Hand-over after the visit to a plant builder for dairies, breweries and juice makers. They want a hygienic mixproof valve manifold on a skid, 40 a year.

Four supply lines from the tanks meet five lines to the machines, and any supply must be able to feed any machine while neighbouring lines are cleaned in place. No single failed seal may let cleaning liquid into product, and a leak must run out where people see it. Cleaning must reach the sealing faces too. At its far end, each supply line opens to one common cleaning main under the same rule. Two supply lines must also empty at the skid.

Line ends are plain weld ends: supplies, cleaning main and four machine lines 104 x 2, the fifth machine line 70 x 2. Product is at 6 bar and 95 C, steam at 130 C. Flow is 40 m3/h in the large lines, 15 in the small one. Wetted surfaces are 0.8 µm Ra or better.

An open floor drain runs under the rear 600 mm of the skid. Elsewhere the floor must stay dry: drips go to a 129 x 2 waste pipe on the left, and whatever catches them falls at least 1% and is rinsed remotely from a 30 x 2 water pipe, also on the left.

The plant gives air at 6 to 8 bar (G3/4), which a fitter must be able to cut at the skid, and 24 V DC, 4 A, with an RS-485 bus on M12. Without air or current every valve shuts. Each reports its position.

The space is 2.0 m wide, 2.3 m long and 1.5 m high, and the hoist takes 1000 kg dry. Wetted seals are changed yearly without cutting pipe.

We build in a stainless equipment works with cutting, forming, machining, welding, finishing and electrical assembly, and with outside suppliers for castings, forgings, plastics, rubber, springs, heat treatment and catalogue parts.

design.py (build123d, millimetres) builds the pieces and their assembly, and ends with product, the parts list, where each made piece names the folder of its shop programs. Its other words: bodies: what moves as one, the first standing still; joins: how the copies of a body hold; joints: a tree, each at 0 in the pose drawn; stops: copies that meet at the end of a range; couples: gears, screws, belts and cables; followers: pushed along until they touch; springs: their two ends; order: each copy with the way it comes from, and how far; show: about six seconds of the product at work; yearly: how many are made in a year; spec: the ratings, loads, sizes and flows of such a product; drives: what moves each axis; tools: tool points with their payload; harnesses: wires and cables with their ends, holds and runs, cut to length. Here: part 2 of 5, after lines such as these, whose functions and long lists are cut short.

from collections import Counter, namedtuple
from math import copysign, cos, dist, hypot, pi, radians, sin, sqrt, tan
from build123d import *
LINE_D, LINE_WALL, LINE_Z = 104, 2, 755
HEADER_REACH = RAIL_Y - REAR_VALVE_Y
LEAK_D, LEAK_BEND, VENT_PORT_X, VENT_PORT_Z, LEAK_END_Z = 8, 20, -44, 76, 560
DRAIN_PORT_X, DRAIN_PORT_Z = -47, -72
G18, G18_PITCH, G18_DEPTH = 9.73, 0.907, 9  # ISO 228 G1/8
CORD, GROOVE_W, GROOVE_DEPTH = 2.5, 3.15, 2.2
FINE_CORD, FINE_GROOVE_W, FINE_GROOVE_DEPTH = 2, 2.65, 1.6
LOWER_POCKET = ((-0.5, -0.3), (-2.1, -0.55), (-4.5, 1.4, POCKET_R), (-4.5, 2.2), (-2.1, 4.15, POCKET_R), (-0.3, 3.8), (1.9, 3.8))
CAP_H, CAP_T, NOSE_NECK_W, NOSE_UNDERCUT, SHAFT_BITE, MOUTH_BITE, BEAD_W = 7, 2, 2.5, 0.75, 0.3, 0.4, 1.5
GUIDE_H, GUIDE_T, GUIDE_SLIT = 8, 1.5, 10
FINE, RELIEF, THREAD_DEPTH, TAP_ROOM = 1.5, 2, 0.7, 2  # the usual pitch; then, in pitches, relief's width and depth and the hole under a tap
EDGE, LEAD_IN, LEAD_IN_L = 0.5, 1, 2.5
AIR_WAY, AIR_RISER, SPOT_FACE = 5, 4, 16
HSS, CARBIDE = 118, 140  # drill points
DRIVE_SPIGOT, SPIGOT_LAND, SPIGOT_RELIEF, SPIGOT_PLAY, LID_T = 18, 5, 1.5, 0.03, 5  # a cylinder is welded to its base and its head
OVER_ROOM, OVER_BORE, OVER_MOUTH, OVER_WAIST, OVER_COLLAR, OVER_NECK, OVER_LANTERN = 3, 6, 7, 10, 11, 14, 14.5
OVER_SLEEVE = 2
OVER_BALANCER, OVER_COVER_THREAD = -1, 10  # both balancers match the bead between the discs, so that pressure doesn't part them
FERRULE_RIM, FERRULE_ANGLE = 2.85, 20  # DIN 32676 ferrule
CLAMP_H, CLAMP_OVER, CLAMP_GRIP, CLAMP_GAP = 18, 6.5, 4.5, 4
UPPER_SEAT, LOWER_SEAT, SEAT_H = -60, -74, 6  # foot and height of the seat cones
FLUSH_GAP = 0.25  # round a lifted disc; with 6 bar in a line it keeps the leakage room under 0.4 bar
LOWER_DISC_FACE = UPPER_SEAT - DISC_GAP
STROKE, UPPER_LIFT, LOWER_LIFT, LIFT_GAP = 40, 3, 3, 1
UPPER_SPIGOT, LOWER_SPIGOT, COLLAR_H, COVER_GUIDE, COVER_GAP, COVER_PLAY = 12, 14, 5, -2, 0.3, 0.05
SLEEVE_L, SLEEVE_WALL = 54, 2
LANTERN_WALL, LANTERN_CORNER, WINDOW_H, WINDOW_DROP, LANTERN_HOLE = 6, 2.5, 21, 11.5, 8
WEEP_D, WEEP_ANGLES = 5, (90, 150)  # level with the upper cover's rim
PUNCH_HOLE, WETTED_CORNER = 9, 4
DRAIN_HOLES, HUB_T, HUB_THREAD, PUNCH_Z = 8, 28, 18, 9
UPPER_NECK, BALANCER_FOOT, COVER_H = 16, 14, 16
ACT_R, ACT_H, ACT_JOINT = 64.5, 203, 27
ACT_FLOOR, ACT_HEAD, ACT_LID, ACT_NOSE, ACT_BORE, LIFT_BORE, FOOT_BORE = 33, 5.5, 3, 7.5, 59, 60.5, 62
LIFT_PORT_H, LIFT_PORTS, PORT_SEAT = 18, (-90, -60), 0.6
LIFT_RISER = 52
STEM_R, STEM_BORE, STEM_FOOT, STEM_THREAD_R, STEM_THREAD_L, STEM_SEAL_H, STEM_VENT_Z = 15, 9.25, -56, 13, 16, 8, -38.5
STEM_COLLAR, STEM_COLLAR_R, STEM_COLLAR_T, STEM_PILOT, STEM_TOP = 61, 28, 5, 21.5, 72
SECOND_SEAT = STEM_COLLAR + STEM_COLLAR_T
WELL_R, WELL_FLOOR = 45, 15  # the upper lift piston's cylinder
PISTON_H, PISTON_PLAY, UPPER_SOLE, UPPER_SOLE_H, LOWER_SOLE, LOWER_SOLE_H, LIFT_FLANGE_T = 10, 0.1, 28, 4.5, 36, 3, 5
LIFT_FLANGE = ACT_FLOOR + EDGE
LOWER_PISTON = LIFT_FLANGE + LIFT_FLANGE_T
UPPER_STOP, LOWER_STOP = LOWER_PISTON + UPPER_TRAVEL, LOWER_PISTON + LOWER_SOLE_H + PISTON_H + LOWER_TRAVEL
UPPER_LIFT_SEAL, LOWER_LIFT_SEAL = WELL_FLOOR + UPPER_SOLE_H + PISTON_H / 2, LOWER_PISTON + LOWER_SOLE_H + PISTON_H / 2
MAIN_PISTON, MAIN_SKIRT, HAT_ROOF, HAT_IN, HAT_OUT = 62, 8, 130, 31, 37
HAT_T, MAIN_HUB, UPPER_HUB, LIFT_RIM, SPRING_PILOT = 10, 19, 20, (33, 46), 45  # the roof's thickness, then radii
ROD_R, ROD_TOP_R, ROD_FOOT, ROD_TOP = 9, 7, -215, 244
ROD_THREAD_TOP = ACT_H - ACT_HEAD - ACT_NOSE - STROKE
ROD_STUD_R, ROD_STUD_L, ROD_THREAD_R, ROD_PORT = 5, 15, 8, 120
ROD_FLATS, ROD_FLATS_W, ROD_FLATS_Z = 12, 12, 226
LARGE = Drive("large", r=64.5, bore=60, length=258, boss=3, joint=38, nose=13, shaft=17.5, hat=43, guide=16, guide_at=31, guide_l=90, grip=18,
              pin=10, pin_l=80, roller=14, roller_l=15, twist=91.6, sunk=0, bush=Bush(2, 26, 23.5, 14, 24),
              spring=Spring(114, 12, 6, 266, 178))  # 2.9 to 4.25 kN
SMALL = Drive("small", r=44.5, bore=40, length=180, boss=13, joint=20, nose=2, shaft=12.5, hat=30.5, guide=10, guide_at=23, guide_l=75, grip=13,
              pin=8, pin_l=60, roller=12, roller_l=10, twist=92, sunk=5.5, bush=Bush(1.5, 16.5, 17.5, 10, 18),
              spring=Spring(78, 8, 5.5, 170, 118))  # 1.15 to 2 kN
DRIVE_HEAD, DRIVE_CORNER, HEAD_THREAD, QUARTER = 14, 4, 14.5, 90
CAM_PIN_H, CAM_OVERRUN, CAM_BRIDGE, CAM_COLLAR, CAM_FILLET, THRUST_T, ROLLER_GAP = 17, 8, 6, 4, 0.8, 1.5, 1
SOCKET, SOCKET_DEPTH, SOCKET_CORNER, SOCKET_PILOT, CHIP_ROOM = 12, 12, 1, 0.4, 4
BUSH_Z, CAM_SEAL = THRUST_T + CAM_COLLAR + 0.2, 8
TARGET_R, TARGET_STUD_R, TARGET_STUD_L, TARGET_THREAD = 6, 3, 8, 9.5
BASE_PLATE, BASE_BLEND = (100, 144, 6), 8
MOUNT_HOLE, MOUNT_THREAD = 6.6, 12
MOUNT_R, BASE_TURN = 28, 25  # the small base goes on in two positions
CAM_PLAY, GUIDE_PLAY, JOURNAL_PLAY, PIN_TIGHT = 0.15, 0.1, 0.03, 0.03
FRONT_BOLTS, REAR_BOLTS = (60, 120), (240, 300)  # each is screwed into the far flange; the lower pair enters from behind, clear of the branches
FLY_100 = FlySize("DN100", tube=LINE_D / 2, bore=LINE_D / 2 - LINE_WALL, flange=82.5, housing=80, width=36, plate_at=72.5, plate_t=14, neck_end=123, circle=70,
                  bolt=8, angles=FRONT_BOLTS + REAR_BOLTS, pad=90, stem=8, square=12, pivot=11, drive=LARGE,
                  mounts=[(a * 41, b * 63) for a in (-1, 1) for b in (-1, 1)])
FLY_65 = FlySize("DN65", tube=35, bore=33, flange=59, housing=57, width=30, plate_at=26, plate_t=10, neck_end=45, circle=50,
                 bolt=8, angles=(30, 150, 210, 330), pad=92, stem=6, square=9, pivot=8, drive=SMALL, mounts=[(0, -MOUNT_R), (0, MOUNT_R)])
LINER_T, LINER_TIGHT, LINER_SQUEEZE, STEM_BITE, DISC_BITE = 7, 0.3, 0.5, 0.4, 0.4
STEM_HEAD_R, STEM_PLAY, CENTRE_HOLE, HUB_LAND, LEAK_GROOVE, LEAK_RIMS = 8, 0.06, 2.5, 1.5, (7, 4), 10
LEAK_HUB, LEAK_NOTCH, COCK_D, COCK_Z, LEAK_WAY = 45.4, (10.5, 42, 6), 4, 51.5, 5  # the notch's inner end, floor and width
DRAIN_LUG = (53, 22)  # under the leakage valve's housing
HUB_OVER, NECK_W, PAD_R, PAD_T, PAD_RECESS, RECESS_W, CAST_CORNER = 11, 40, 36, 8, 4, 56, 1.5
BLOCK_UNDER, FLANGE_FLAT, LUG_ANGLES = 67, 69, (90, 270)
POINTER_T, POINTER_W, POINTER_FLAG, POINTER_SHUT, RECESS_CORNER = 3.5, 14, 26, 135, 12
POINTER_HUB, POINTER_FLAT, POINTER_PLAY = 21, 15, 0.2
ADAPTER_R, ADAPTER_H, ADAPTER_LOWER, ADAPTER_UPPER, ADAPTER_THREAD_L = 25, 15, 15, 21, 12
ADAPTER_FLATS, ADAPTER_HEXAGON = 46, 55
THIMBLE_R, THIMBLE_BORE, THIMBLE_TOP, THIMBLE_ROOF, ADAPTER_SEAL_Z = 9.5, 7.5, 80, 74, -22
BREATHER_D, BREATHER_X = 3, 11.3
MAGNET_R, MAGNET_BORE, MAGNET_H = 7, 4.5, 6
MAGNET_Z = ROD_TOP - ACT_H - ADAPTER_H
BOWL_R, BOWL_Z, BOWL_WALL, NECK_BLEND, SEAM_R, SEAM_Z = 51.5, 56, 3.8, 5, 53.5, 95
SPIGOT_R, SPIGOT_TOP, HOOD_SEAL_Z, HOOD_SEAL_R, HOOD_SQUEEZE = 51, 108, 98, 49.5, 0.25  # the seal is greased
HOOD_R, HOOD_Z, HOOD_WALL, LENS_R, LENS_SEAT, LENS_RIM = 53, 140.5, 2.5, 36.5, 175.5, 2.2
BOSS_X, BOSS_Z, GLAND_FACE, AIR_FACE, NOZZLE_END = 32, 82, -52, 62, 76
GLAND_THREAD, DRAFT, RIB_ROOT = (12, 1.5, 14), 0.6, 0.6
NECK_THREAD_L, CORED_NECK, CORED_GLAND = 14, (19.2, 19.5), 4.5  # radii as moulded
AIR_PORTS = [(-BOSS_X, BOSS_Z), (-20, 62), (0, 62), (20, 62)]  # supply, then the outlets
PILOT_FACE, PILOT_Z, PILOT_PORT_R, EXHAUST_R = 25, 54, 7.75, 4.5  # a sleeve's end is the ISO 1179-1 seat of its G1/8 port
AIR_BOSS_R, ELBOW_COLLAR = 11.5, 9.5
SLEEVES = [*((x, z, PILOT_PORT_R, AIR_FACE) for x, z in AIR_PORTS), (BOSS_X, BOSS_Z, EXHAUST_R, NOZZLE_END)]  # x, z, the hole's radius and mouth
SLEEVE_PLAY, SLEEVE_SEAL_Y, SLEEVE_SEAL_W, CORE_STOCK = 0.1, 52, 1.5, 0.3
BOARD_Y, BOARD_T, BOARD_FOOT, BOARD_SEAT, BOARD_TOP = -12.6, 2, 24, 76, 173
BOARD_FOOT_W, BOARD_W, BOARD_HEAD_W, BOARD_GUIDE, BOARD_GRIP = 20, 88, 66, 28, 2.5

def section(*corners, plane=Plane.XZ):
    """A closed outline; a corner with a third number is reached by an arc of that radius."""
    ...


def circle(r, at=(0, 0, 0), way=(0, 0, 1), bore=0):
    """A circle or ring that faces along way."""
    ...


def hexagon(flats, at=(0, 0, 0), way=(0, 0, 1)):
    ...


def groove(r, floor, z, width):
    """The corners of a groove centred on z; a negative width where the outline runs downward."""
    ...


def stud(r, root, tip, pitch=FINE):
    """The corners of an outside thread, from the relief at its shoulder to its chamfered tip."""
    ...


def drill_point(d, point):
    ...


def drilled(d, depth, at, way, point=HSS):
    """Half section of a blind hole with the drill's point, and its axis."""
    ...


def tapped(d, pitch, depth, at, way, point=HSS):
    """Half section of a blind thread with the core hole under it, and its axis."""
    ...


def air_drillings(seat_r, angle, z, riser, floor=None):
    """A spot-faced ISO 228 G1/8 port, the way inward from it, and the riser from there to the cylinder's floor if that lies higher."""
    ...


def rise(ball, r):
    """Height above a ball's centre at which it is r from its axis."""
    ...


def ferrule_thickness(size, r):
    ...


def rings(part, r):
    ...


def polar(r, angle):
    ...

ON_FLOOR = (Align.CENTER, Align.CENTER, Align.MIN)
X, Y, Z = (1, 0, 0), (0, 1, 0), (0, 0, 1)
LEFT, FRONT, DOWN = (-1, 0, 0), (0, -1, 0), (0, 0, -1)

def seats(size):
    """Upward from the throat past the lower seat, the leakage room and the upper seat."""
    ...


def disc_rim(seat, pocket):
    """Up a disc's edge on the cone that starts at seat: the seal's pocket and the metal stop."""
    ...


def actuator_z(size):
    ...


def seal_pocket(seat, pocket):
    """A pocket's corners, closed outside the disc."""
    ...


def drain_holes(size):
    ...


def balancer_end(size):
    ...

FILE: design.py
def make_lower_disc_blank(size):
    """Disc, drain tube and balancer in one."""
    t, face, hub = size.throat, LOWER_DISC_FACE, actuator_z(size) + ROD_FOOT
    balancer, shoulder, end = t + OVER_BALANCER, size.foot + LOWER_SPIGOT + 2, balancer_end(size)
    rim = t + OVER_ROOM - FLUSH_GAP
    with BuildPart() as disc:
        revolve(section((0, hub - HUB_T), (size.drain, hub - HUB_T), (size.drain, shoulder + 9), (balancer - 3, shoulder - 3), (balancer - 3, end),
                        (balancer - LEAD_IN, end), (balancer, end + LEAD_IN_L), (balancer, shoulder), (size.neck, shoulder + 12),
                        (size.neck, LOWER_SEAT - 10), *disc_rim(seats(size)[0], [(-EDGE, -2), LOWER_POCKET[0], LOWER_POCKET[-1]]),
                        (rim, face - EDGE), (rim - EDGE, face), (t - 5, face), (size.drain, hub), (0, hub)), Axis.Z)
        fillet(rings(disc, size.neck), WETTED_CORNER)
        revolve(*tapped(2 * ROD_STUD_R, FINE, HUB_THREAD, (0, 0, hub), DOWN, CARBIDE), mode=Mode.SUBTRACT)
    return disc.part


def make_lower_disc(size):
    """An 8 mm punch through the balancer turns it onto the rod."""
    blank = make_lower_disc_blank(size)
    with BuildPart() as disc:
        add(blank)
        revolve(section(*seal_pocket(seats(size)[0], LOWER_POCKET)), Axis.Z, mode=Mode.SUBTRACT)
        for x, y in drain_holes(size):
            extrude(circle(size.drain_hole / 2, (x, y, actuator_z(size) + ROD_FOOT)), -HUB_T, mode=Mode.SUBTRACT)
        extrude(circle(PUNCH_HOLE / 2, (0, 0, balancer_end(size) + PUNCH_Z), Y), size.throat, both=True, mode=Mode.SUBTRACT)
    return disc.part


def cover_nose(size, depth):
    """Outward round the T-shaped nose of a cover whose seal ends so deep in the body."""
    inner, outer = size.throat + OVER_BALANCER + CAP_T, size.throat + OVER_MOUTH - CAP_T
    root, tip = CAP_H - depth, CAP_T - depth
    barb = root - NOSE_NECK_W
    return ((inner + NOSE_UNDERCUT, root), (inner + NOSE_UNDERCUT, barb), (inner, barb), (inner, tip), (outer, tip), (outer, barb),
            (outer - NOSE_UNDERCUT, barb), (outer - NOSE_UNDERCUT, root))


def cover_spigot(size, depth):
    """Down a cover's bore past the guide ring, round its nose and up its spigot."""
    shaft, r, root = size.throat + OVER_BALANCER, size.throat + OVER_MOUTH - COVER_PLAY, CAP_H - depth
    return (*groove(shaft + COVER_GAP, shaft + COVER_PLAY + GUIDE_T, COVER_GUIDE + GUIDE_H / 2, -GUIDE_H - 0.1), (shaft + COVER_GAP, root),
            *cover_nose(size, depth), (r, root), (r, 0))


def shaft_seal_section(size):
    """Its wetted face lies on z = 0."""
    shaft, mouth = size.throat + OVER_BALANCER, size.throat + OVER_MOUTH
    inside, outside = ([(r, 0), (r + bite, BEAD_W), (r + bite, 2 * BEAD_W), (r + gap, CAP_H)]
                       for r, bite, gap in ((shaft, -SHAFT_BITE, COVER_GAP), (mouth, MOUTH_BITE, -COVER_GAP)))
    return [*inside, *cover_nose(size, 0), *outside[::-1]]


def make_shaft_seal(size):
    with BuildPart() as seal:
        revolve(section(*shaft_seal_section(size)), Axis.Z)
    return seal.part


def make_upper_cover(size):
    """Screwed hand-tight into the lantern, so that it comes out with the insert; its top falls to the weep holes."""
    bore, collar = size.throat + OVER_BALANCER + COVER_GAP, size.throat + OVER_COLLAR - COVER_PLAY
    with BuildPart() as cover:
        revolve(section(*cover_spigot(size, UPPER_SPIGOT), (collar, 0), (collar, COLLAR_H),
                        *stud(size.throat + OVER_COVER_THREAD, COLLAR_H, COVER_H), (bore + 1, COVER_H + 1), (bore, COVER_H + 1)), Axis.Z)
    return cover.part


def make_lower_cover(size):
    """Drawn with its sleeve upward."""
    bore, sleeve = size.throat + OVER_BALANCER + COVER_GAP, size.throat + OVER_SLEEVE
    with BuildPart() as cover:
        revolve(section(*cover_spigot(size, LOWER_SPIGOT), (size.ferrule, 0), (size.ferrule, FERRULE_RIM),
                        (sleeve, ferrule_thickness(size, sleeve)), (sleeve, SLEEVE_L - 1), (sleeve - 1, SLEEVE_L), (sleeve - SLEEVE_WALL, SLEEVE_L),
                        (sleeve - SLEEVE_WALL, COVER_H), (bore, COVER_H - LEAD_IN_L)), Axis.Z)
    return cover.part


def make_guide_ring(size):
    bore = size.throat + OVER_BALANCER + COVER_PLAY
    with BuildPart() as ring:
        extrude(circle(bore + GUIDE_T, bore=bore), GUIDE_H)
        with Locations((bore, 0, 0)):
            Box(bore, GUIDE_SLIT, GUIDE_H, align=ON_FLOOR, mode=Mode.SUBTRACT)
    return ring.part


def make_clamp_half(size, keep):
    """DIN 32676 clamp: double hinge toward -y, lugs and cap nut toward +y; link, bolt and nut are in one with the halves."""
    inner, outer, half, floor = size.ferrule - CLAMP_GRIP, size.ferrule + CLAMP_OVER, CLAMP_H / 2, size.ferrule + 1
    with BuildPart() as clamp:
        revolve(section((inner, -half), (outer - 2, -half), (outer, 2 - half), (outer, half - 2), (outer - 2, half), (inner, half),
                        (inner, ferrule_thickness(size, inner)), (floor, ferrule_thickness(size, floor)),
                        (floor, -ferrule_thickness(size, floor)), (inner, -ferrule_thickness(size, inner))), Axis.Z)
        with Locations((0, outer + 8, 0)):
            Box(22, 22, 13)
        Box(CLAMP_GAP, 4 * outer, CLAMP_H, mode=Mode.SUBTRACT)
        with BuildSketch():
            with Locations((0, -outer - 1)):
                SlotOverall(24, 10)
        extrude(amount=5, both=True)
        for x in (-7, 7):
            extrude(circle(2.5, (x, -outer - 2.5, 0)), 7, both=True)
        extrude(circle(4, (-17, outer + 11, 0), X), 28)
        extrude(hexagon(14, (11, outer + 11, 0), X), 14)
        extrude(circle(5.5, (25, outer + 11, 0), X), 8)
        split(bisect_by=Plane.YZ, keep=keep)
    return clamp.part


def base_spigot(r, bore, joint, floor):
    """Up an actuator base from the shoulder that its cylinder is welded to: a short land centres it, and the solid spigot keeps the heat from the seals."""
    land = bore - SPIGOT_PLAY
    top = [(land - SPIGOT_RELIEF, joint + SPIGOT_LAND + 1)] if floor > joint + SPIGOT_LAND + 1 else []
    return (r, joint), (land, joint), (land, joint + SPIGOT_LAND), *top, (land - SPIGOT_RELIEF, floor)


def cylinder_foot(r, bore, joint):
    """Down a cylinder's bore past the lead-in for the base and the seals."""
    return (bore, joint + LEAD_IN_L), (bore + EDGE, joint), (r, joint)


def bore_step(narrow, wide, z):
    """Down a cylinder's bore past a seal's lead-in and the step that stops a piston."""
    return (narrow, z + 1.5), (narrow + EDGE, z), (wide, z)


def cylinder_rim(r, bore, top):
    return (r, top), (bore + EDGE, top), (bore, top - EDGE)


def head_underside(r, bore, nose_r, nose, seat, rim):
    """Outward under a cylinder's head: the nose that centres the spring and stops the piston, the spring's seat, the spigot."""
    land = bore - SPIGOT_PLAY
    return ((nose_r - EDGE, seat - nose), (nose_r, seat - nose + EDGE), (nose_r, seat), (land - EDGE, seat), (land, seat + EDGE), (land, rim), (r, rim))


def lift_air(size):
    """The first port opens into the well under the upper lift piston; the second rises to the lower one."""
    seat, z = ACT_R - PORT_SEAT, size.lantern_h + LIFT_PORT_H
    return (seat, LIFT_PORTS[0], z, WELL_R), (seat, LIFT_PORTS[1], z, LIFT_RISER, size.lantern_h + ACT_FLOOR)


def weep_holes(size):
    return [((*polar(size.throat + OVER_LANTERN, angle), COVER_H + WEEP_D / 2 - EDGE), (*polar(-1, angle), 0)) for angle in WEEP_ANGLES]


def make_lantern(size):
    """Lantern and actuator base in one; z = 0 on the body."""
    h, r, collar, bore = size.lantern_h, size.throat + OVER_LANTERN, size.throat + OVER_COLLAR, STEM_R + 0.2
    thread, relief = size.throat + OVER_COVER_THREAD, COVER_H + RELIEF * FINE
    with BuildPart() as lantern:
        revolve(section((collar + EDGE, 0), (size.ferrule, 0), (size.ferrule, FERRULE_RIM), (r, ferrule_thickness(size, r)), (r, h), (ACT_R - 1, h),
                        (ACT_R, h + 1), *base_spigot(ACT_R, FOOT_BORE, h + ACT_JOINT, h + ACT_FLOOR), (WELL_R + LEAD_IN, h + ACT_FLOOR),
                        (WELL_R, h + ACT_FLOOR - LEAD_IN_L), (WELL_R, h + WELL_FLOOR), (bore, h + WELL_FLOOR),
                        *groove(bore, STEM_R + GROOVE_DEPTH, h + STEM_SEAL_H, -GROOVE_W), (bore, h), (r - LANTERN_WALL, h),
                        (r - LANTERN_WALL, relief), (thread + 0.1, relief), (thread + 0.1, COVER_H), (thread, COVER_H), (thread, COLLAR_H),
                        (collar, COLLAR_H), (collar, EDGE)), Axis.Z)
        fillet(rings(lantern, r), LANTERN_CORNER)
        with BuildSketch(Plane.YZ):
            with Locations((0, h - WINDOW_DROP)):
                SlotOverall(size.window, WINDOW_H)
        extrude(amount=ACT_R, both=True, mode=Mode.SUBTRACT)
        extrude(circle(LANTERN_HOLE / 2, (0, 0, h / 2), Y), ACT_R, both=True, mode=Mode.SUBTRACT)
        for at, way in weep_holes(size):
            extrude(circle(WEEP_D / 2, at, way), LANTERN_WALL + 1, mode=Mode.SUBTRACT)
        for port in lift_air(size):
            for outline, axis in air_drillings(*port):
                revolve(outline, axis, mode=Mode.SUBTRACT)
    return lantern.part


def make_cylinder():
    """Honed tube; the two steps in its bore stop the lift pistons."""
    with BuildPart() as cylinder:
        revolve(section(*cylinder_rim(ACT_R, ACT_BORE, ACT_H - ACT_LID), *bore_step(ACT_BORE, LIFT_BORE, LOWER_STOP),
                        *bore_step(LIFT_BORE, FOOT_BORE, UPPER_STOP), *cylinder_foot(ACT_R, FOOT_BORE, ACT_JOINT)), Axis.Z)
    return cylinder.part


def make_cylinder_head():
    seat = ACT_H - ACT_HEAD
    with BuildPart() as head:
        revolve(section((ADAPTER_LOWER, seat - ACT_NOSE), *head_underside(ACT_R, ACT_BORE, SPRING_PILOT, ACT_NOSE, seat, ACT_H - ACT_LID),
                        (ACT_R, ACT_H - 1), (ACT_R - 1, ACT_H), (ADAPTER_LOWER, ACT_H)), Axis.Z)
    return head.part


def piston_skirt(bore, z=0, height=PISTON_H):
    """Up a piston's outside, past its seal."""
    r, top = bore - PISTON_PLAY, z + height
    return (r - EDGE, z), (r, z + EDGE), *groove(r, bore - GROOVE_DEPTH, z + height / 2, GROOVE_W), (r, top - 0.3), (r - 0.3, top)


def piston_bore(shaft, top, seal):
    """Down a ring piston's bore, past its seal."""
    r = shaft + PISTON_PLAY
    return (r + EDGE, top), (r, top - EDGE), *groove(r, shaft + GROOVE_DEPTH, seal, -GROOVE_W), (r, EDGE), (r + EDGE, 0)


def make_main_piston():
    """The second spring stands in its hat, and its hub stops against the cylinder head."""
    roof, top, pilot = HAT_ROOF - MAIN_PISTON, ROD_THREAD_TOP - MAIN_PISTON, MAIN_SKIRT + ACT_NOSE
    crown = roof + HAT_T
    with BuildPart() as piston:
        revolve(section((HAT_IN + EDGE, 0), *piston_skirt(ACT_BORE, height=MAIN_SKIRT), (SPRING_PILOT, MAIN_SKIRT), (SPRING_PILOT, pilot - 1), (SPRING_PILOT - 1, pilot),
                        (HAT_OUT, pilot), (HAT_OUT, crown - 2), (HAT_OUT - 2, crown), (MAIN_HUB + 2, crown), (MAIN_HUB, crown + 2),
                        (MAIN_HUB, top - EDGE), (MAIN_HUB - EDGE, top), (ROD_THREAD_R, top), (ROD_THREAD_R, roof), (HAT_IN, roof),
                        (HAT_IN, EDGE)), Axis.Z)
    return piston.part


def make_hollow_shaft():
    """Carries the upper disc. Its cross hole opens the room between the air seal and the wetted one to the lantern,
    and takes the pin that holds it while the disc is turned."""
    foot = STEM_FOOT - STEM_THREAD_L
    with BuildPart() as shaft:
        revolve(section((STEM_BORE, foot), *stud(STEM_THREAD_R, STEM_FOOT, foot)[::-1], (STEM_R - 0.7, STEM_FOOT), (STEM_R, STEM_FOOT + LEAD_IN_L),
                        (STEM_R, STEM_COLLAR), (STEM_COLLAR_R, STEM_COLLAR), (STEM_COLLAR_R, SECOND_SEAT), (STEM_PILOT, SECOND_SEAT),
                        (STEM_PILOT, STEM_TOP - 1), (STEM_PILOT - 1, STEM_TOP), (STEM_BORE, STEM_TOP),
                        *groove(STEM_BORE, ROD_R + FINE_GROOVE_DEPTH, SECOND_SEAT, -FINE_GROOVE_W)), Axis.Z)
        extrude(circle(LANTERN_HOLE / 2, (0, 0, STEM_VENT_Z), Y), 2 * STEM_R, both=True, mode=Mode.SUBTRACT)
    return shaft.part


def make_upper_lift_piston():
    """Floats on the hollow shaft and lifts it by its collar; its flange stops under the cylinder's first step."""
    flange, back, top = (z - WELL_FLOOR for z in (LIFT_FLANGE, LOWER_PISTON, STEM_COLLAR - LIFT_GAP))
    r = FOOT_BORE - 2 * PISTON_PLAY
    with BuildPart() as piston:
        revolve(section((UPPER_SOLE, 0), (UPPER_SOLE, UPPER_SOLE_H), *piston_skirt(WELL_R, UPPER_SOLE_H)[:-2], (WELL_R - PISTON_PLAY, flange),
                        (r, flange), (r, back), (UPPER_HUB, back), (UPPER_HUB, top - LEAD_IN_L), (UPPER_HUB - 0.7, top),
                        *piston_bore(STEM_R, top, UPPER_LIFT_SEAL - WELL_FLOOR)), Axis.Z)
    return piston.part


def make_lower_lift_piston():
    """Floats on the upper lift piston's hub; its rim pushes the main piston."""
    (inner, outer), back, top = LIFT_RIM, LOWER_SOLE_H + PISTON_H, MAIN_PISTON - LIFT_GAP - UPPER_STOP
    with BuildPart() as piston:
        revolve(section((LOWER_SOLE, 0), (LOWER_SOLE, LOWER_SOLE_H), *piston_skirt(LIFT_BORE, LOWER_SOLE_H), (outer, back), (outer, top - EDGE),
                        (outer - EDGE, top), (inner, top), (inner, back), *piston_bore(UPPER_HUB, back, LOWER_LIFT_SEAL - LOWER_PISTON)), Axis.Z)
    return piston.part


def magnet_pin(r, shoulder):
    """Up a rod's end, onto which the magnet is glued."""
    pin, top = MAGNET_BORE - 0.03, shoulder + MAGNET_H
    return (r, shoulder - LEAD_IN_L), (r - 0.7, shoulder), (pin, shoulder), (pin, top - EDGE), (pin - EDGE, top)


def make_rod():
    """Main air runs down its bore to under the piston; its flats hold it while the lower disc is turned."""
    foot, top = ROD_FOOT - ROD_STUD_L, ROD_TOP + MAGNET_H
    with BuildPart() as rod:
        revolve(section((0, foot), *stud(ROD_STUD_R, ROD_FOOT, foot)[::-1], (ROD_R - 2, ROD_FOOT), (ROD_R, ROD_FOOT + 5), (ROD_R, HAT_ROOF),
                        *stud(ROD_THREAD_R, HAT_ROOF, ROD_THREAD_TOP)[:-1], (ROD_TOP_R, ROD_THREAD_TOP), *magnet_pin(ROD_TOP_R, ROD_TOP), (0, top)), Axis.Z)
        revolve(*drilled(AIR_WAY, top - ROD_PORT + 3, (0, 0, top), DOWN, CARBIDE), mode=Mode.SUBTRACT)
        extrude(circle(AIR_RISER / 2, (0, 0, ROD_PORT), Y), 2 * ROD_R, both=True, mode=Mode.SUBTRACT)
        with Locations(*((0, side * (ROD_FLATS + ROD_R) / 2, ROD_FLATS_Z) for side in (-1, 1))):
            Box(2 * ROD_R, ROD_R, ROD_FLATS_W, mode=Mode.SUBTRACT)
    return rod.part


def make_spring(spring):
    with BuildPart() as coil:
        extrude(circle(spring.outer / 2, bore=spring.outer / 2 - spring.wire), spring.fitted)
    return coil.part


# ================================================================ butterfly valves
def bolt_places(size, angles):
    return [polar(size.circle, angle) for angle in angles]


def lugs(size):
    return LUG_ANGLES if size is FLY_65 else ()


def flange_section(size, neck_end):
    hub, face, back = size.bore + HUB_OVER, size.width / 2, size.plate_at + size.plate_t
    collar = back + min((size.neck_end - back) / 3, 6)
    return section((size.bore, face), (hub - LEAD_IN_L, face), (hub, face + LEAD_IN), (hub, size.plate_at - 1), (hub + 1, size.plate_at),
                   (size.flange - 1, size.plate_at), (size.flange, size.plate_at + 1), (size.flange, back - 1), (size.flange - 1, back),
                   (size.tube + 5, back), (size.tube + 4, back + 1), (size.tube + 4, collar - 1), (size.tube + 0.6, collar + 0.7),
                   (size.tube, collar + 1.7), (size.tube, neck_end), (size.bore, neck_end), plane=Plane.XY)


def flange_holes(size, threaded):
    angles = size.angles + lugs(size)
    return [circle(size.bolt / 2 + (0 if angle in threaded else 0.5), (x, size.plate_at, z), Y) for angle, (x, z) in zip(angles, bolt_places(size, angles))]


def make_weld_flange(size):
    with BuildPart() as flange:
        revolve(flange_section(size, size.neck_end), Axis.Y)
        if size is FLY_100:
            split(bisect_by=Plane.XY.offset(FLANGE_FLAT), keep=Keep.BOTTOM)
        for bolt_hole in flange_holes(size, REAR_BOLTS if size is FLY_100 else ()):
            extrude(bolt_hole, size.plate_t, mode=Mode.SUBTRACT)
    return flange.part


def header_mitres():
    wide = LINE_D / 2 + 0.2
    return [section((0, HEADER_REACH), (side * wide, HEADER_REACH - wide), (side * wide, HEADER_REACH), plane=Plane.XY) for side in (-1, 1)]


def make_header_flange():
    """Through bolts draw it against the wafer; its neck is mitred into the rear header."""
    size = FLY_100
    with BuildPart() as flange:
        revolve(flange_section(size, HEADER_REACH), Axis.Y)
        split(bisect_by=Plane.XY.offset(FLANGE_FLAT), keep=Keep.BOTTOM)
        for corner in header_mitres():
            extrude(corner, LINE_D, both=True, mode=Mode.SUBTRACT)
        for bolt_hole in flange_holes(size, FRONT_BOLTS):
            extrude(bolt_hole, size.plate_t, mode=Mode.SUBTRACT)
    return flange.part


def stem_foot(size):
    return -size.bore - LINER_T - 8


def disc_half(size):
    return size.stem + HUB_LAND


def hub_flat(size):
    """Height of the disc's two flats, on which the liner seals all round the stem."""
    return LEAK_HUB if size is FLY_100 else round(rise(size.bore + DISC_BITE, disc_half(size) + HUB_LAND), 1)


def square_foot(size):
    """Where the square that drives the disc ends."""
    return hub_flat(size) - 1.5 * size.square


def stem_bore(size, bite=0):
    """Half section of the holes for the stem's pivot and journal."""
    pivot, journal, foot = size.pivot / 2 - bite, size.stem - bite, stem_foot(size) + 0.3
    return section((0, foot - drill_point(2 * pivot, HSS)), (pivot, foot), (pivot, 0), (journal, 0), (journal, size.pad), (0, size.pad))


def housing_outside(size):
    """The wafer, with the leakage valve's mounting block and drain lug, or the others' neck and round pad."""
    under = BLOCK_UNDER if size is FLY_100 else size.pad - PAD_T
    with BuildPart() as solid:
        with BuildSketch(Plane.XZ) as wafer:
            Circle(size.housing)
            if size is FLY_100:
                with Locations((0, -size.housing)):
                    Rectangle(*DRAIN_LUG, align=(Align.MAX, Align.MIN))
            else:
                Rectangle(NECK_W, size.pad, align=(Align.CENTER, Align.MIN))
                fillet(wafer.vertices().filter_by(lambda corner: size.bore < corner.Y < size.housing), 4)
        extrude(amount=size.width / 2, both=True)
        with BuildSketch(Plane.XY.offset(under)):
            Rectangle(*BASE_PLATE[:2]) if size is FLY_100 else Circle(PAD_R)
        extrude(amount=size.pad - under)
        fillet(solid.faces().filter_by(Axis.Z).sort_by(Axis.Z)[-2].inner_wires()[0].edges(), CAST_CORNER)
    return solid.part


def leak_drillings():
    """Size, depth, mouth and way of the tubes' sockets, of the ways from them to the stem, and of the sump under its foot."""
    side, foot = -FLY_100.housing, stem_foot(FLY_100)
    ways = [way for x, z in ((VENT_PORT_X, VENT_PORT_Z), (DRAIN_PORT_X, DRAIN_PORT_Z))
            for way in ((LEAK_D, x - side, (side, 0, z), X), (LEAK_WAY + 1, -x, (x, 0, z), X))]
    return [*ways, (LEAK_WAY, foot - DRAIN_PORT_Z, (0, 0, foot), DOWN)]


def make_leakage_housing():
    """Wafer with a vent and a drain for the room between the disc's two rims; both lead through the stem."""
    size, outside = FLY_100, housing_outside(FLY_100)
    with BuildPart() as housing:
        add(outside)
        extrude(circle(size.bore + LINER_T, way=Y), size.width, both=True, mode=Mode.SUBTRACT)
        revolve(stem_bore(size), Axis.Z, mode=Mode.SUBTRACT)
        for x, z in bolt_places(size, size.angles):
            extrude(circle(size.bolt / 2 + 0.5, (x, 0, z), Y), size.width / 2, both=True, mode=Mode.SUBTRACT)
        for x, y in size.mounts:
            revolve(*tapped(6, 1, MOUNT_THREAD, (x, y, size.pad), DOWN), mode=Mode.SUBTRACT)
        for drilling in leak_drillings():
            revolve(*drilled(*drilling), mode=Mode.SUBTRACT)
    return housing.part


def pointer_sweep():
    with BuildSketch() as recess:
        with Locations(polar((RECESS_W / 2 - RECESS_CORNER) * sqrt(2), POINTER_SHUT + QUARTER / 2)):
            RectangleRounded(RECESS_W, RECESS_W, RECESS_CORNER, rotation=POINTER_SHUT)
    return recess.sketch


def pad_recesses(size):
    """Outline and depth of the room for the pointer's sweep and hub, and of the thrust washer's seat."""
    pointer = [(pointer_sweep(), PAD_RECESS), (circle(POINTER_HUB + EDGE), PAD_RECESS)] if size is FLY_65 else []
    return [*pointer, (circle(SMALL.bush.washer + 0.1), SMALL.sunk)]


def make_housing(size):
    outside, recesses = housing_outside(size), pad_recesses(size)
    with BuildPart() as housing:
        add(outside)
        extrude(circle(size.bore + LINER_T, way=Y), size.width, both=True, mode=Mode.SUBTRACT)
        revolve(stem_bore(size), Axis.Z, mode=Mode.SUBTRACT)
        for x, z in bolt_places(size, size.angles):
            extrude(circle(size.bolt / 2 + 0.5, (x, 0, z), Y), size.width, both=True, mode=Mode.SUBTRACT)
        for x, y in size.mounts:
            extrude(circle(MOUNT_HOLE / 2, (x, y, size.pad)), -PAD_T, mode=Mode.SUBTRACT)
        for x, z in bolt_places(size, lugs(size)):
            extrude(circle(size.bolt / 2, (x, 0, z), Y), size.width, both=True, mode=Mode.SUBTRACT)
        for recess, depth in recesses:
            with BuildSketch(Plane.XY.offset(size.pad)):
                add(recess)
            extrude(amount=-depth, mode=Mode.SUBTRACT)
    return housing.part


def liner_ways(size):
    """Start and way of the four slanted passages from the stem's ports to both ends of both halves of the disc's groove."""
    ports = [(size.stem, 1), (size.pivot / 2, -1)] if size is FLY_100 else []
    return [((0, 0, end * (COCK_Z + r)), (side / sqrt(2), 0, -end / sqrt(2))) for r, end in ports for side in (-1, 1)]


def liner_bore(size):
    with BuildSketch(Plane.XZ) as bore:
        Circle(size.bore)
        Rectangle(4 * size.bore, 2 * (hub_flat(size) - DISC_BITE), mode=Mode.INTERSECT)
    return bore.sketch


def make_liner_blank(size):
    with BuildPart() as liner:
        extrude(circle(size.bore + LINER_T + LINER_TIGHT, way=Y), size.width / 2 + LINER_SQUEEZE, both=True)
        extrude(liner_bore(size), size.width, both=True, mode=Mode.SUBTRACT)
        revolve(stem_bore(size, STEM_BITE), Axis.Z, mode=Mode.SUBTRACT)
    return liner.part


def make_liner(size):
    """It seals on the disc, the stem and both flanges; the housing confines it, so line pressure adds to its squeeze."""
    blank = make_liner_blank(size)
    with BuildPart() as liner:
        add(blank)
        for at, way in liner_ways(size):
            extrude(circle(COCK_D / 2, at, way), size.bore / 2, mode=Mode.SUBTRACT)
    return liner.part


def disc_section(size):
    """The leakage valve's disc has two rims with a groove between."""
    r, half, (wide, deep) = size.bore + DISC_BITE, disc_half(size), LEAK_GROOVE
    edge = rise(r, half)
    if size is FLY_100:
        rim = (r, LEAK_RIMS / 2), *groove(r, r - deep, 0, -wide), (r, -LEAK_RIMS / 2), (edge, -half)
    else:
        rim = (r, 1, r), (r, -1), (edge, -half, r)
    return section((0, half), (edge, half), *rim, (0, -half), plane=Plane.XY)


def disc_lens(size):
    """Seen along the stem, the plain disc thins toward its edges."""
    r, half = size.bore + 1, disc_half(size)
    return section(*((side * x, side * y) for side in (-1, 1) for x, y in ((r, 1.5), (half, half), (-half, half), (-r, 1.5))), plane=Plane.XY)


def leak_notches():
    """The ends of the groove's two halves; they stop short of the stem, so that the hub's flat seals all round it."""
    inner, _, wide = LEAK_NOTCH
    with BuildSketch() as notches:
        with PolarLocations(inner + 2 * wide, 2):
            SlotOverall(4 * wide, wide)
    return notches.sketch


def make_butterfly_disc(size):
    """The stem passes right through it and drives it by a square; the liner, pressed on both flats, keeps the product from that joint."""
    top, floor, notches = hub_flat(size), square_foot(size) - 0.1, leak_notches()
    with BuildPart() as disc:
        revolve(disc_section(size), Axis.Y)
        Box(4 * size.bore, size.width, 2 * top, mode=Mode.INTERSECT)
        if size is FLY_100:
            for end in (-1, 1):
                with BuildSketch(Plane.XY.offset(end * LEAK_NOTCH[1])):
                    add(notches)
                extrude(amount=end * top, mode=Mode.SUBTRACT)
        else:
            extrude(disc_lens(size), 2 * top, both=True, mode=Mode.INTERSECT)
        extrude(circle(size.pivot / 2), 2 * top, both=True, mode=Mode.SUBTRACT)
        revolve(*drilled(size.square + SOCKET_PILOT, top - floor + CHIP_ROOM, (0, 0, top), DOWN), mode=Mode.SUBTRACT)
        with Locations((0, 0, floor)):
            Box(size.square, size.square, top, align=ON_FLOOR, mode=Mode.SUBTRACT)
    return disc.part


def stem_squares(size):
    """Width, foot and top of the disc's square and of the actuator's."""
    return ((size.square - STEM_PLAY, square_foot(size), hub_flat(size) + 1),
            (SOCKET - STEM_PLAY, size.pad - PAD_RECESS + 0.1, size.pad + SOCKET_DEPTH - 0.3))


def stem_section(size):
    (_, shoulder, _), (_, neck, top) = stem_squares(size)
    pivot, journal, head = (r - STEM_PLAY / 2 for r in (size.pivot / 2, size.stem, STEM_HEAD_R))
    foot, step = stem_foot(size), [(journal, neck), (head, neck)] if head > journal else []
    return section((0, foot + CENTRE_HOLE), (CENTRE_HOLE * tan(radians(30)), foot), (pivot - EDGE, foot), (pivot, foot + 1.5), (pivot, shoulder),
                   (journal, shoulder), *step, (head, top - LEAD_IN), (head - LEAD_IN, top), (0, top))


STEM_PORTS = (-COCK_Z, COCK_Z, VENT_PORT_Z)


def make_stem(size):
    """Pivot, journal and two squares. The leakage valve's stem is also the cock of its drain and vent:
    its ports meet the liner's passages while the disc is shut, and the liner seals them when it is open."""
    with BuildPart() as stem:
        revolve(stem_section(size), Axis.Z)
        for flats, foot, top in stem_squares(size):
            with BuildSketch(Plane.XY.offset(foot)):
                Circle(2 * STEM_HEAD_R)
                Rectangle(flats, flats, mode=Mode.SUBTRACT)
            extrude(amount=top - foot, mode=Mode.SUBTRACT)
        if size is FLY_100:
            revolve(*drilled(LEAK_WAY, VENT_PORT_Z + COCK_D - stem_foot(size), (0, 0, stem_foot(size)), Z, CARBIDE), mode=Mode.SUBTRACT)
            for z in STEM_PORTS:
                extrude(circle(COCK_D / 2, (0, 0, z), X), 2 * size.stem, both=True, mode=Mode.SUBTRACT)
    return stem.part


def make_pointer():
    """A ring on the cam shaft's collar, turned by its flat."""
    reach, flag = SMALL.r + 1, POINTER_T - POINTER_FLAG
    arm = section((0, 0), (reach, 0), (reach, flag), (reach + 4, flag), (reach + 4, POINTER_T), (0, POINTER_T),
                  plane=Plane.XZ.rotated((0, 0, POINTER_SHUT)))
    with BuildPart() as pointer:
        extrude(circle(POINTER_HUB), POINTER_T)
        extrude(arm, POINTER_W / 2, both=True)
        with BuildSketch():
            Circle(SMALL.bush.flange + POINTER_PLAY)
            split(bisect_by=Plane.YZ.offset(POINTER_FLAT + POINTER_PLAY), keep=Keep.BOTTOM)
        extrude(amount=POINTER_T, mode=Mode.SUBTRACT)
    return pointer.part


# ================================================================ quarter-turn actuators
def drive_floor(drive):
    return drive.joint + DRIVE_SPIGOT


def drive_ceiling(drive):
    return drive.length - DRIVE_HEAD - drive.nose


def hat_top(drive):
    return drive_ceiling(drive) - STROKE


def drive_port(drive):
    """Angle and height of the air port."""
    return (-77, 26) if drive is LARGE else (165, 10)


SMALL_MOUNTS = [polar(MOUNT_R, angle - turn) for angle in (-90, 90) for turn in (0, BASE_TURN)]


def base_plate_outline():
    with BuildSketch() as plate:
        Rectangle(*BASE_PLATE[:2])
        Circle(LARGE.r)
        fillet(plate.vertices().filter_by(lambda corner: 0.1 < abs(corner.Y) < LARGE.r), BASE_BLEND)
    return plate.sketch


def drive_air(drive):
    return drive.r - 1, *drive_port(drive), drive.bore - 12, drive_floor(drive)


def make_drive_base(drive):
    floor, bore, bush = drive_floor(drive), drive.shaft + 0.2, drive.bush
    recess, seat, shoulder, seat_end = bush.washer + 0.5, drive.shaft + bush.wall, BUSH_Z + bush.wall, BUSH_Z + bush.length + 1
    with BuildPart() as base:
        if drive is LARGE:
            extrude(base_plate_outline(), BASE_PLATE[2])
        revolve(section((0, 0), (drive.r, 0), *base_spigot(drive.r, drive.bore, drive.joint, floor), (0, floor)), Axis.Z)
        revolve(section((0, 0), (recess, 0), (recess, shoulder), (seat + EDGE, shoulder), (seat, shoulder + 1), (seat, seat_end), (bore, seat_end),
                        *groove(bore, drive.shaft + GROOVE_DEPTH, floor - CAM_SEAL, GROOVE_W), (bore, floor), (0, floor)), Axis.Z, mode=Mode.SUBTRACT)
        for outline, axis in air_drillings(*drive_air(drive)):
            revolve(outline, axis, mode=Mode.SUBTRACT)
        if drive is LARGE:
            for x, y in FLY_100.mounts:
                extrude(circle(MOUNT_HOLE / 2, (x, y, 0)), BASE_PLATE[2], mode=Mode.SUBTRACT)
        else:
            for x, y in SMALL_MOUNTS:
                revolve(*tapped(6, 1, MOUNT_THREAD, (x, y, 0), Z), mode=Mode.SUBTRACT)
    return base.part


def make_cam_bush(drive):
    r, bush = drive.shaft, drive.bush
    with BuildPart() as sleeve:
        revolve(section((r + 1, 0), (bush.flange, 0), (bush.flange, bush.wall), (r + bush.wall + 0.02, bush.wall), (r + bush.wall + 0.02, bush.length),
                        (r, bush.length), (r, 1)), Axis.Z)
    return sleeve.part


def make_thrust_washer(drive):
    with BuildPart() as washer:
        extrude(circle(drive.bush.washer, bore=drive.bush.washer_bore), THRUST_T)
    return washer.part


def make_drive_cylinder(drive):
    with BuildPart() as cylinder:
        revolve(section(*cylinder_rim(drive.r, drive.bore, drive.length - LID_T), *cylinder_foot(drive.r, drive.bore, drive.joint)), Axis.Z)
    return cylinder.part


def make_drive_head(drive):
    """Carries the two guide pins that keep the piston from turning."""
    face, top, ceiling, corner = drive.length, drive.length + drive.boss, drive_ceiling(drive), DRIVE_CORNER
    bore, core, thread = TARGET_R + 2, ADAPTER_LOWER - FINE / 2, top - HEAD_THREAD
    floor = thread - TAP_ROOM * FINE
    with BuildPart() as head:
        revolve(section((bore, ceiling), *head_underside(drive.r, drive.bore, drive.hat, drive.nose, face - DRIVE_HEAD, face - LID_T),
                        (drive.r, face - corner), (drive.r - corner, face, -corner), (ADAPTER_R + 7, face), (ADAPTER_R + 5, face + 2),
                        (ADAPTER_R + 1, face + 2), (ADAPTER_R + 1, top), (ADAPTER_LOWER, top), (ADAPTER_LOWER, thread), (core, thread),
                        (core, floor), (bore, floor)), Axis.Z)
        for x in (-drive.guide_at, drive.guide_at):
            revolve(*drilled(drive.guide - PIN_TIGHT, drive.grip + 0.5, (x, 0, ceiling), Z), mode=Mode.SUBTRACT)
    return head.part


CAM_TOP = CAM_PIN_H + STROKE + CAM_OVERRUN + CAM_BRIDGE  # above the cylinder's floor


def guide_depth(drive):
    return drive.guide_l - drive.grip + 2


def make_drive_piston(drive):
    """Slides on two guide pins; the rollers on its cross pin run in the cam shaft's slot."""
    top, bore, room = hat_top(drive) - drive_floor(drive), drive.shaft + 0.25, CAM_TOP + 1
    with BuildPart() as piston:
        revolve(section((bore + EDGE, 1), (drive.bore - 7, 1), (drive.bore - 6, 0), *piston_skirt(drive.bore), (drive.hat, PISTON_H),
                        (drive.hat, top - EDGE), (drive.hat - EDGE, top), (0, top), (0, room), (bore, room), (bore, 1 + EDGE)), Axis.Z)
        extrude(circle((drive.pin - PIN_TIGHT) / 2, (0, 0, CAM_PIN_H), Y), drive.hat, both=True, mode=Mode.SUBTRACT)
        for x in (-drive.guide_at, drive.guide_at):
            revolve(*drilled(drive.guide + GUIDE_PLAY, guide_depth(drive), (x, 0, top), DOWN), mode=Mode.SUBTRACT)
        revolve(*tapped(2 * TARGET_STUD_R, 1, TARGET_THREAD, (0, 0, top), DOWN, CARBIDE), mode=Mode.SUBTRACT)
    return piston.part


def cam_flank(drive):
    """Level section of the flank that the rollers sweep as they rise."""
    a, lead = drive.roller / 2 + CAM_PLAY, STROKE / radians(drive.twist)
    along = [(drive.shaft + 2) * k / 4 for k in range(-4, 5)]
    return [Vector(a * lead / hypot(lead, s), s).rotate(Axis.Z, -a * s / hypot(lead, s) * drive.twist / STROKE) for s in along]


def make_cam_roller(drive):
    """ISO 3245 needle bearing."""
    with BuildPart() as roller:
        extrude(circle(drive.roller / 2, bore=drive.pin / 2), drive.roller_l)
        chamfer(rings(roller, drive.roller / 2), EDGE)
    return roller.part


def cam_foot(drive):
    return THRUST_T - drive.sunk


def make_cam_blank(drive, stock=0):
    r, collar, shoulder, top = drive.shaft - JOURNAL_PLAY + stock, drive.bush.flange, THRUST_T + CAM_COLLAR, drive_floor(drive) + CAM_TOP
    foot = cam_foot(drive)
    with BuildPart() as blank:
        revolve(section((0, foot), (collar - EDGE, foot), (collar, foot + EDGE), (collar, shoulder), (r, shoulder), (r, top - LEAD_IN_L),
                        (r - LEAD_IN, top), (0, top)), Axis.Z)
        fillet(rings(blank, r).sort_by(Axis.Z)[0], CAM_FILLET)
        revolve(*drilled(SOCKET + SOCKET_PILOT, SOCKET_DEPTH + CHIP_ROOM - foot, (0, 0, foot), Z, CARBIDE), mode=Mode.SUBTRACT)
    return blank.part

def make_cam_shaft(drive):
    """A helical slot turns it a quarter in one stroke; the slot twists further by what the play takes."""
    blank, pin_h, foot = make_cam_blank(drive), drive_floor(drive) + CAM_PIN_H, cam_foot(drive)
    twist, flank = drive.twist / STROKE, cam_flank(drive)
    start = twist * CAM_OVERRUN + (drive.twist - QUARTER) / 2
    with BuildPart() as shaft:
        add(blank)
        with BuildSketch(Plane.XY.offset(foot)):
            RectangleRounded(SOCKET, SOCKET, SOCKET_CORNER)
        extrude(amount=SOCKET_DEPTH - foot, mode=Mode.SUBTRACT)
        if drive is SMALL:
            with Locations((POINTER_FLAT, 0, foot)):
                Box(POINTER_HUB, 2 * POINTER_HUB, PAD_RECESS, align=(Align.MIN, Align.CENTER, Align.MIN), mode=Mode.SUBTRACT)
        with BuildSketch(Plane.XY.offset(pin_h - CAM_OVERRUN).rotated((0, 0, start)), mode=Mode.PRIVATE) as slot:
            with BuildLine():
                for side in (-1, 1):
                    Spline(*(p * side for p in flank))
                    Line(flank[-1] * side, flank[0] * -side)
            make_face()
        step = (STROKE + 2 * CAM_OVERRUN) / 4
        cut = Solid.extrude_linear_with_rotation(slot.sketch.face(), (0, 0, pin_h - CAM_OVERRUN), (0, 0, step), -twist * step)
        with Locations(*(Pos(0, 0, k * step) * Rot(0, 0, -k * twist * step) for k in range(4))):
            add(cut, mode=Mode.SUBTRACT)
    return shaft.part


def make_target_rod(drive):
    """Carries the magnet up into the control top."""
    top = drive.length + drive.boss + ADAPTER_H + MAGNET_Z - hat_top(drive)
    with BuildPart() as rod:
        revolve(section((0, -TARGET_STUD_L), *stud(TARGET_STUD_R, 0, -TARGET_STUD_L, 1)[::-1], (TARGET_R, 0), *magnet_pin(TARGET_R, top),
                        (0, top + MAGNET_H)), Axis.Z)
    return rod.part


# ================================================================ control top
def adapter_section(r):
    """Two studs and the closed thimble that keeps the air from the electronics."""
    foot = -ADAPTER_H - ADAPTER_THREAD_L
    return section((0, foot), *stud(ADAPTER_LOWER, -ADAPTER_H, foot)[::-1], (r, -ADAPTER_H), (r, 0), *stud(ADAPTER_UPPER, 0, ADAPTER_THREAD_L, 2),
                   (THIMBLE_R, ADAPTER_THREAD_L), (THIMBLE_R, THIMBLE_TOP - 1), (THIMBLE_R - 1, THIMBLE_TOP), (0, THIMBLE_TOP))


def thimble_bore():
    foot = -ADAPTER_H - ADAPTER_THREAD_L
    return drilled(2 * THIMBLE_BORE, THIMBLE_ROOF - foot, (0, 0, foot), Z, CARBIDE)


def breathers():
    """The spring room breathes through the adapter into the control top, which the pilots' exhaust keeps filled with dry air."""
    return [(side * BREATHER_X, 0, -ADAPTER_H - ADAPTER_THREAD_L) for side in (-1, 1)]


BREATHER_L = ADAPTER_H + 2 * ADAPTER_THREAD_L


def make_adapter(ported=True):
    """On a double-seat valve, main air enters by its port and passes over the rod's end into the rod.
    The upper thread starts at a fixed angle to the flats, so that the top stops with its glands over the port."""
    port = (0, -ADAPTER_FLATS / 2, -ADAPTER_H / 2)
    with BuildPart() as adapter:
        revolve(adapter_section(ADAPTER_R), Axis.Z)
        Box(4 * ADAPTER_R, ADAPTER_FLATS, 4 * THIMBLE_TOP, mode=Mode.INTERSECT)
        revolve(*thimble_bore(), mode=Mode.SUBTRACT)
        for at in breathers():
            extrude(circle(BREATHER_D / 2, at), BREATHER_L, mode=Mode.SUBTRACT)
        if ported:
            revolve(section(*groove(0, ROD_TOP_R + FINE_GROOVE_DEPTH, ADAPTER_SEAL_Z, FINE_GROOVE_W)), Axis.Z, mode=Mode.SUBTRACT)
            revolve(*tapped(G18, G18_PITCH, G18_DEPTH, port, Y), mode=Mode.SUBTRACT)
            extrude(circle(AIR_WAY / 2, port, Y), ADAPTER_FLATS / 2, mode=Mode.SUBTRACT)
    return adapter.part


def make_hexagon_adapter():
    with BuildPart() as adapter:
        revolve(adapter_section(ADAPTER_R), Axis.Z)
        extrude(hexagon(ADAPTER_HEXAGON), -ADAPTER_H)
        revolve(*thimble_bore(), mode=Mode.SUBTRACT)
        for at in breathers():
            extrude(circle(BREATHER_D / 2, at), BREATHER_L, mode=Mode.SUBTRACT)
    return adapter.part


def top_room(threaded):
    inner, (mouth, neck) = BOWL_R - BOWL_WALL, (ADAPTER_UPPER, ADAPTER_UPPER) if threaded else CORED_NECK
    return section((0, 0), (mouth, 0), (neck, BOWL_Z - rise(inner, neck)), (inner, BOWL_Z, -inner), (inner + 0.5, SPIGOT_TOP), (0, SPIGOT_TOP))


def top_ribs():
    """Two stepped ribs that the pilot block is drawn against, and two slotted ones for the board."""
    with BuildPart() as ribs:
        for y, top in ((PILOT_FACE + 0.3, 72), (PILOT_FACE - 3, PILOT_Z)):
            flare = top * tan(radians(DRAFT))
            with BuildSketch():
                with Locations((-10, y - flare), (10, y - flare)):
                    Rectangle(1.6 + 2 * flare, BOWL_R, align=(Align.CENTER, Align.MIN))
            extrude(amount=top, taper=DRAFT)
        with BuildSketch():
            with Locations(*((side * (BOARD_W / 2 - BOARD_GRIP + 5), BOARD_Y - BOARD_T / 2) for side in (-1, 1))):
                Rectangle(12, 6.5)
        extrude(amount=BOARD_SEAT + BOARD_GUIDE, taper=DRAFT)
        with BuildSketch(Plane.XY.offset(BOARD_SEAT)):
            with Locations((0, BOARD_Y - BOARD_T / 2)):
                Rectangle(BOARD_W + 0.2, BOARD_T + 0.05)
        extrude(amount=BOARD_GUIDE, taper=-DRAFT, mode=Mode.SUBTRACT)
        middle = BOWL_R - BOWL_WALL / 2
        revolve(section((0, BOWL_Z - middle), (middle, BOWL_Z, -middle), (middle, SEAM_Z), (0, SEAM_Z)), Axis.Z, mode=Mode.INTERSECT)
    return ribs.solids().sort_by(Axis.X)


def top_outside():
    """The bowl with the hood's spigot and the bosses for glands, exhaust and air."""
    with BuildPart() as solid:
        revolve(section((0, 0), (ADAPTER_R, 0), (ADAPTER_R + 0.3, BOWL_Z - rise(BOWL_R, ADAPTER_R + 0.3)), (BOWL_R, BOWL_Z, -BOWL_R),
                        (SEAM_R, SEAM_Z), (SPIGOT_R, SEAM_Z), *groove(SPIGOT_R, HOOD_SEAL_R, HOOD_SEAL_Z, FINE_GROOVE_W),
                        (SPIGOT_R, SPIGOT_TOP), (0, SPIGOT_TOP)), Axis.Z)
        fillet(rings(solid, ADAPTER_R + 0.3), NECK_BLEND)
        for x in (-BOSS_X, BOSS_X):
            extrude(circle(9.8, (x, 0, BOSS_Z), FRONT), -GLAND_FACE, taper=1)
        extrude(circle(9.8, (BOSS_X, 0, BOSS_Z), Y), NOZZLE_END, taper=2)
        for x, z in AIR_PORTS:
            extrude(circle(AIR_BOSS_R, (x, 0, z), Y), AIR_FACE, taper=1)
    return solid.part


def top_ports(threaded):
    with BuildPart() as ports:
        for x in (-BOSS_X, BOSS_X):
            r, taper = (GLAND_THREAD[0] / 2, 0) if threaded else (CORED_GLAND, DRAFT)
            extrude(circle(r, (x, GLAND_FACE, BOSS_Z), Y), BOARD_Y - GLAND_FACE, taper=taper)
        for x, z, r, mouth in SLEEVES:
            r, taper = (r, 0) if threaded else (r - CORE_STOCK, DRAFT)
            extrude(circle(r, (x, mouth, z), FRONT), mouth - PILOT_FACE, taper=taper)
    return ports.part


def make_top_base(threaded=True):
    """The neck and the bosses come from the mould with plain holes under size."""
    outside, ribs, ports = top_outside(), top_ribs(), top_ports(threaded)
    with BuildPart() as base:
        add(outside)
        revolve(top_room(threaded), Axis.Z, mode=Mode.SUBTRACT)
        add(ribs)
        chamfer(base.edges(Select.NEW).filter_by(lambda edge: edge.length > 12).sort_by(Axis.X).sort_by(Axis.Y), RIB_ROOT)
        add(ports, mode=Mode.SUBTRACT)
    return base.part


def hood_room():
    """The hood screws down onto the base's shoulder; the ledge under the lens keeps the board in its guides."""
    inner, lip, roof, seat = HOOD_R - HOOD_WALL, LENS_R - 2.5, BOARD_TOP + 0.2, HOOD_SEAL_R + FINE_CORD - HOOD_SQUEEZE
    return section((0, SEAM_Z), (seat + EDGE, SEAM_Z), (seat, SEAM_Z + 1.2), (seat, HOOD_SEAL_Z + 1.5), (SPIGOT_R, HOOD_SEAL_Z + 2),
                   (SPIGOT_R, SPIGOT_TOP), (inner, HOOD_Z), (rise(inner, roof - HOOD_Z), roof, -inner), (lip, roof), (lip - 0.1, LENS_SEAT),
                   (0, LENS_SEAT))


def make_hood():
    mouth = LENS_R + 0.05
    with BuildPart() as hood:
        revolve(section((0, SEAM_Z), (SEAM_R, SEAM_Z), (HOOD_R, HOOD_Z), (mouth, HOOD_Z + rise(HOOD_R, mouth), -HOOD_R),
                        (LENS_R, LENS_SEAT), (0, LENS_SEAT)), Axis.Z)
        revolve(hood_room(), Axis.Z, mode=Mode.SUBTRACT)
    return hood.part


def make_lens():
    inner, foot, rim = HOOD_R - HOOD_WALL, LENS_R - 0.05, LENS_R - 0.1
    with BuildPart() as lens:
        revolve(section((foot - LENS_RIM, LENS_SEAT), (foot, LENS_SEAT), (rim, HOOD_Z + rise(HOOD_R, rim)), (0, HOOD_Z + HOOD_R, -HOOD_R),
                        (0, HOOD_Z + inner), (rim - LENS_RIM, HOOD_Z + rise(inner, rim - LENS_RIM), inner)), Axis.Z)
    return lens.part


def make_board():
    """Hall sensors on the tongue along the thimble, lamps at the head; its shoulders stand in the base's guides."""
    seat, wide = BOARD_SEAT - BOARD_FOOT, BOARD_W / 2
    right = [(BOARD_FOOT_W / 2, 0), (wide - 2 * BOARD_GRIP, seat), (wide, seat), (wide, HOOD_Z - BOARD_FOOT), (BOARD_HEAD_W / 2, BOARD_TOP - BOARD_FOOT)]
    with BuildPart() as board:
        with BuildSketch() as outline:
            Polygon(*right, *((-x, y) for x, y in reversed(right)), align=None)
            fillet(outline.vertices().filter_by(lambda corner: abs(corner.X) < wide - 1 and corner.Y < seat + 1), 2)
        extrude(amount=BOARD_T)
    return board.part
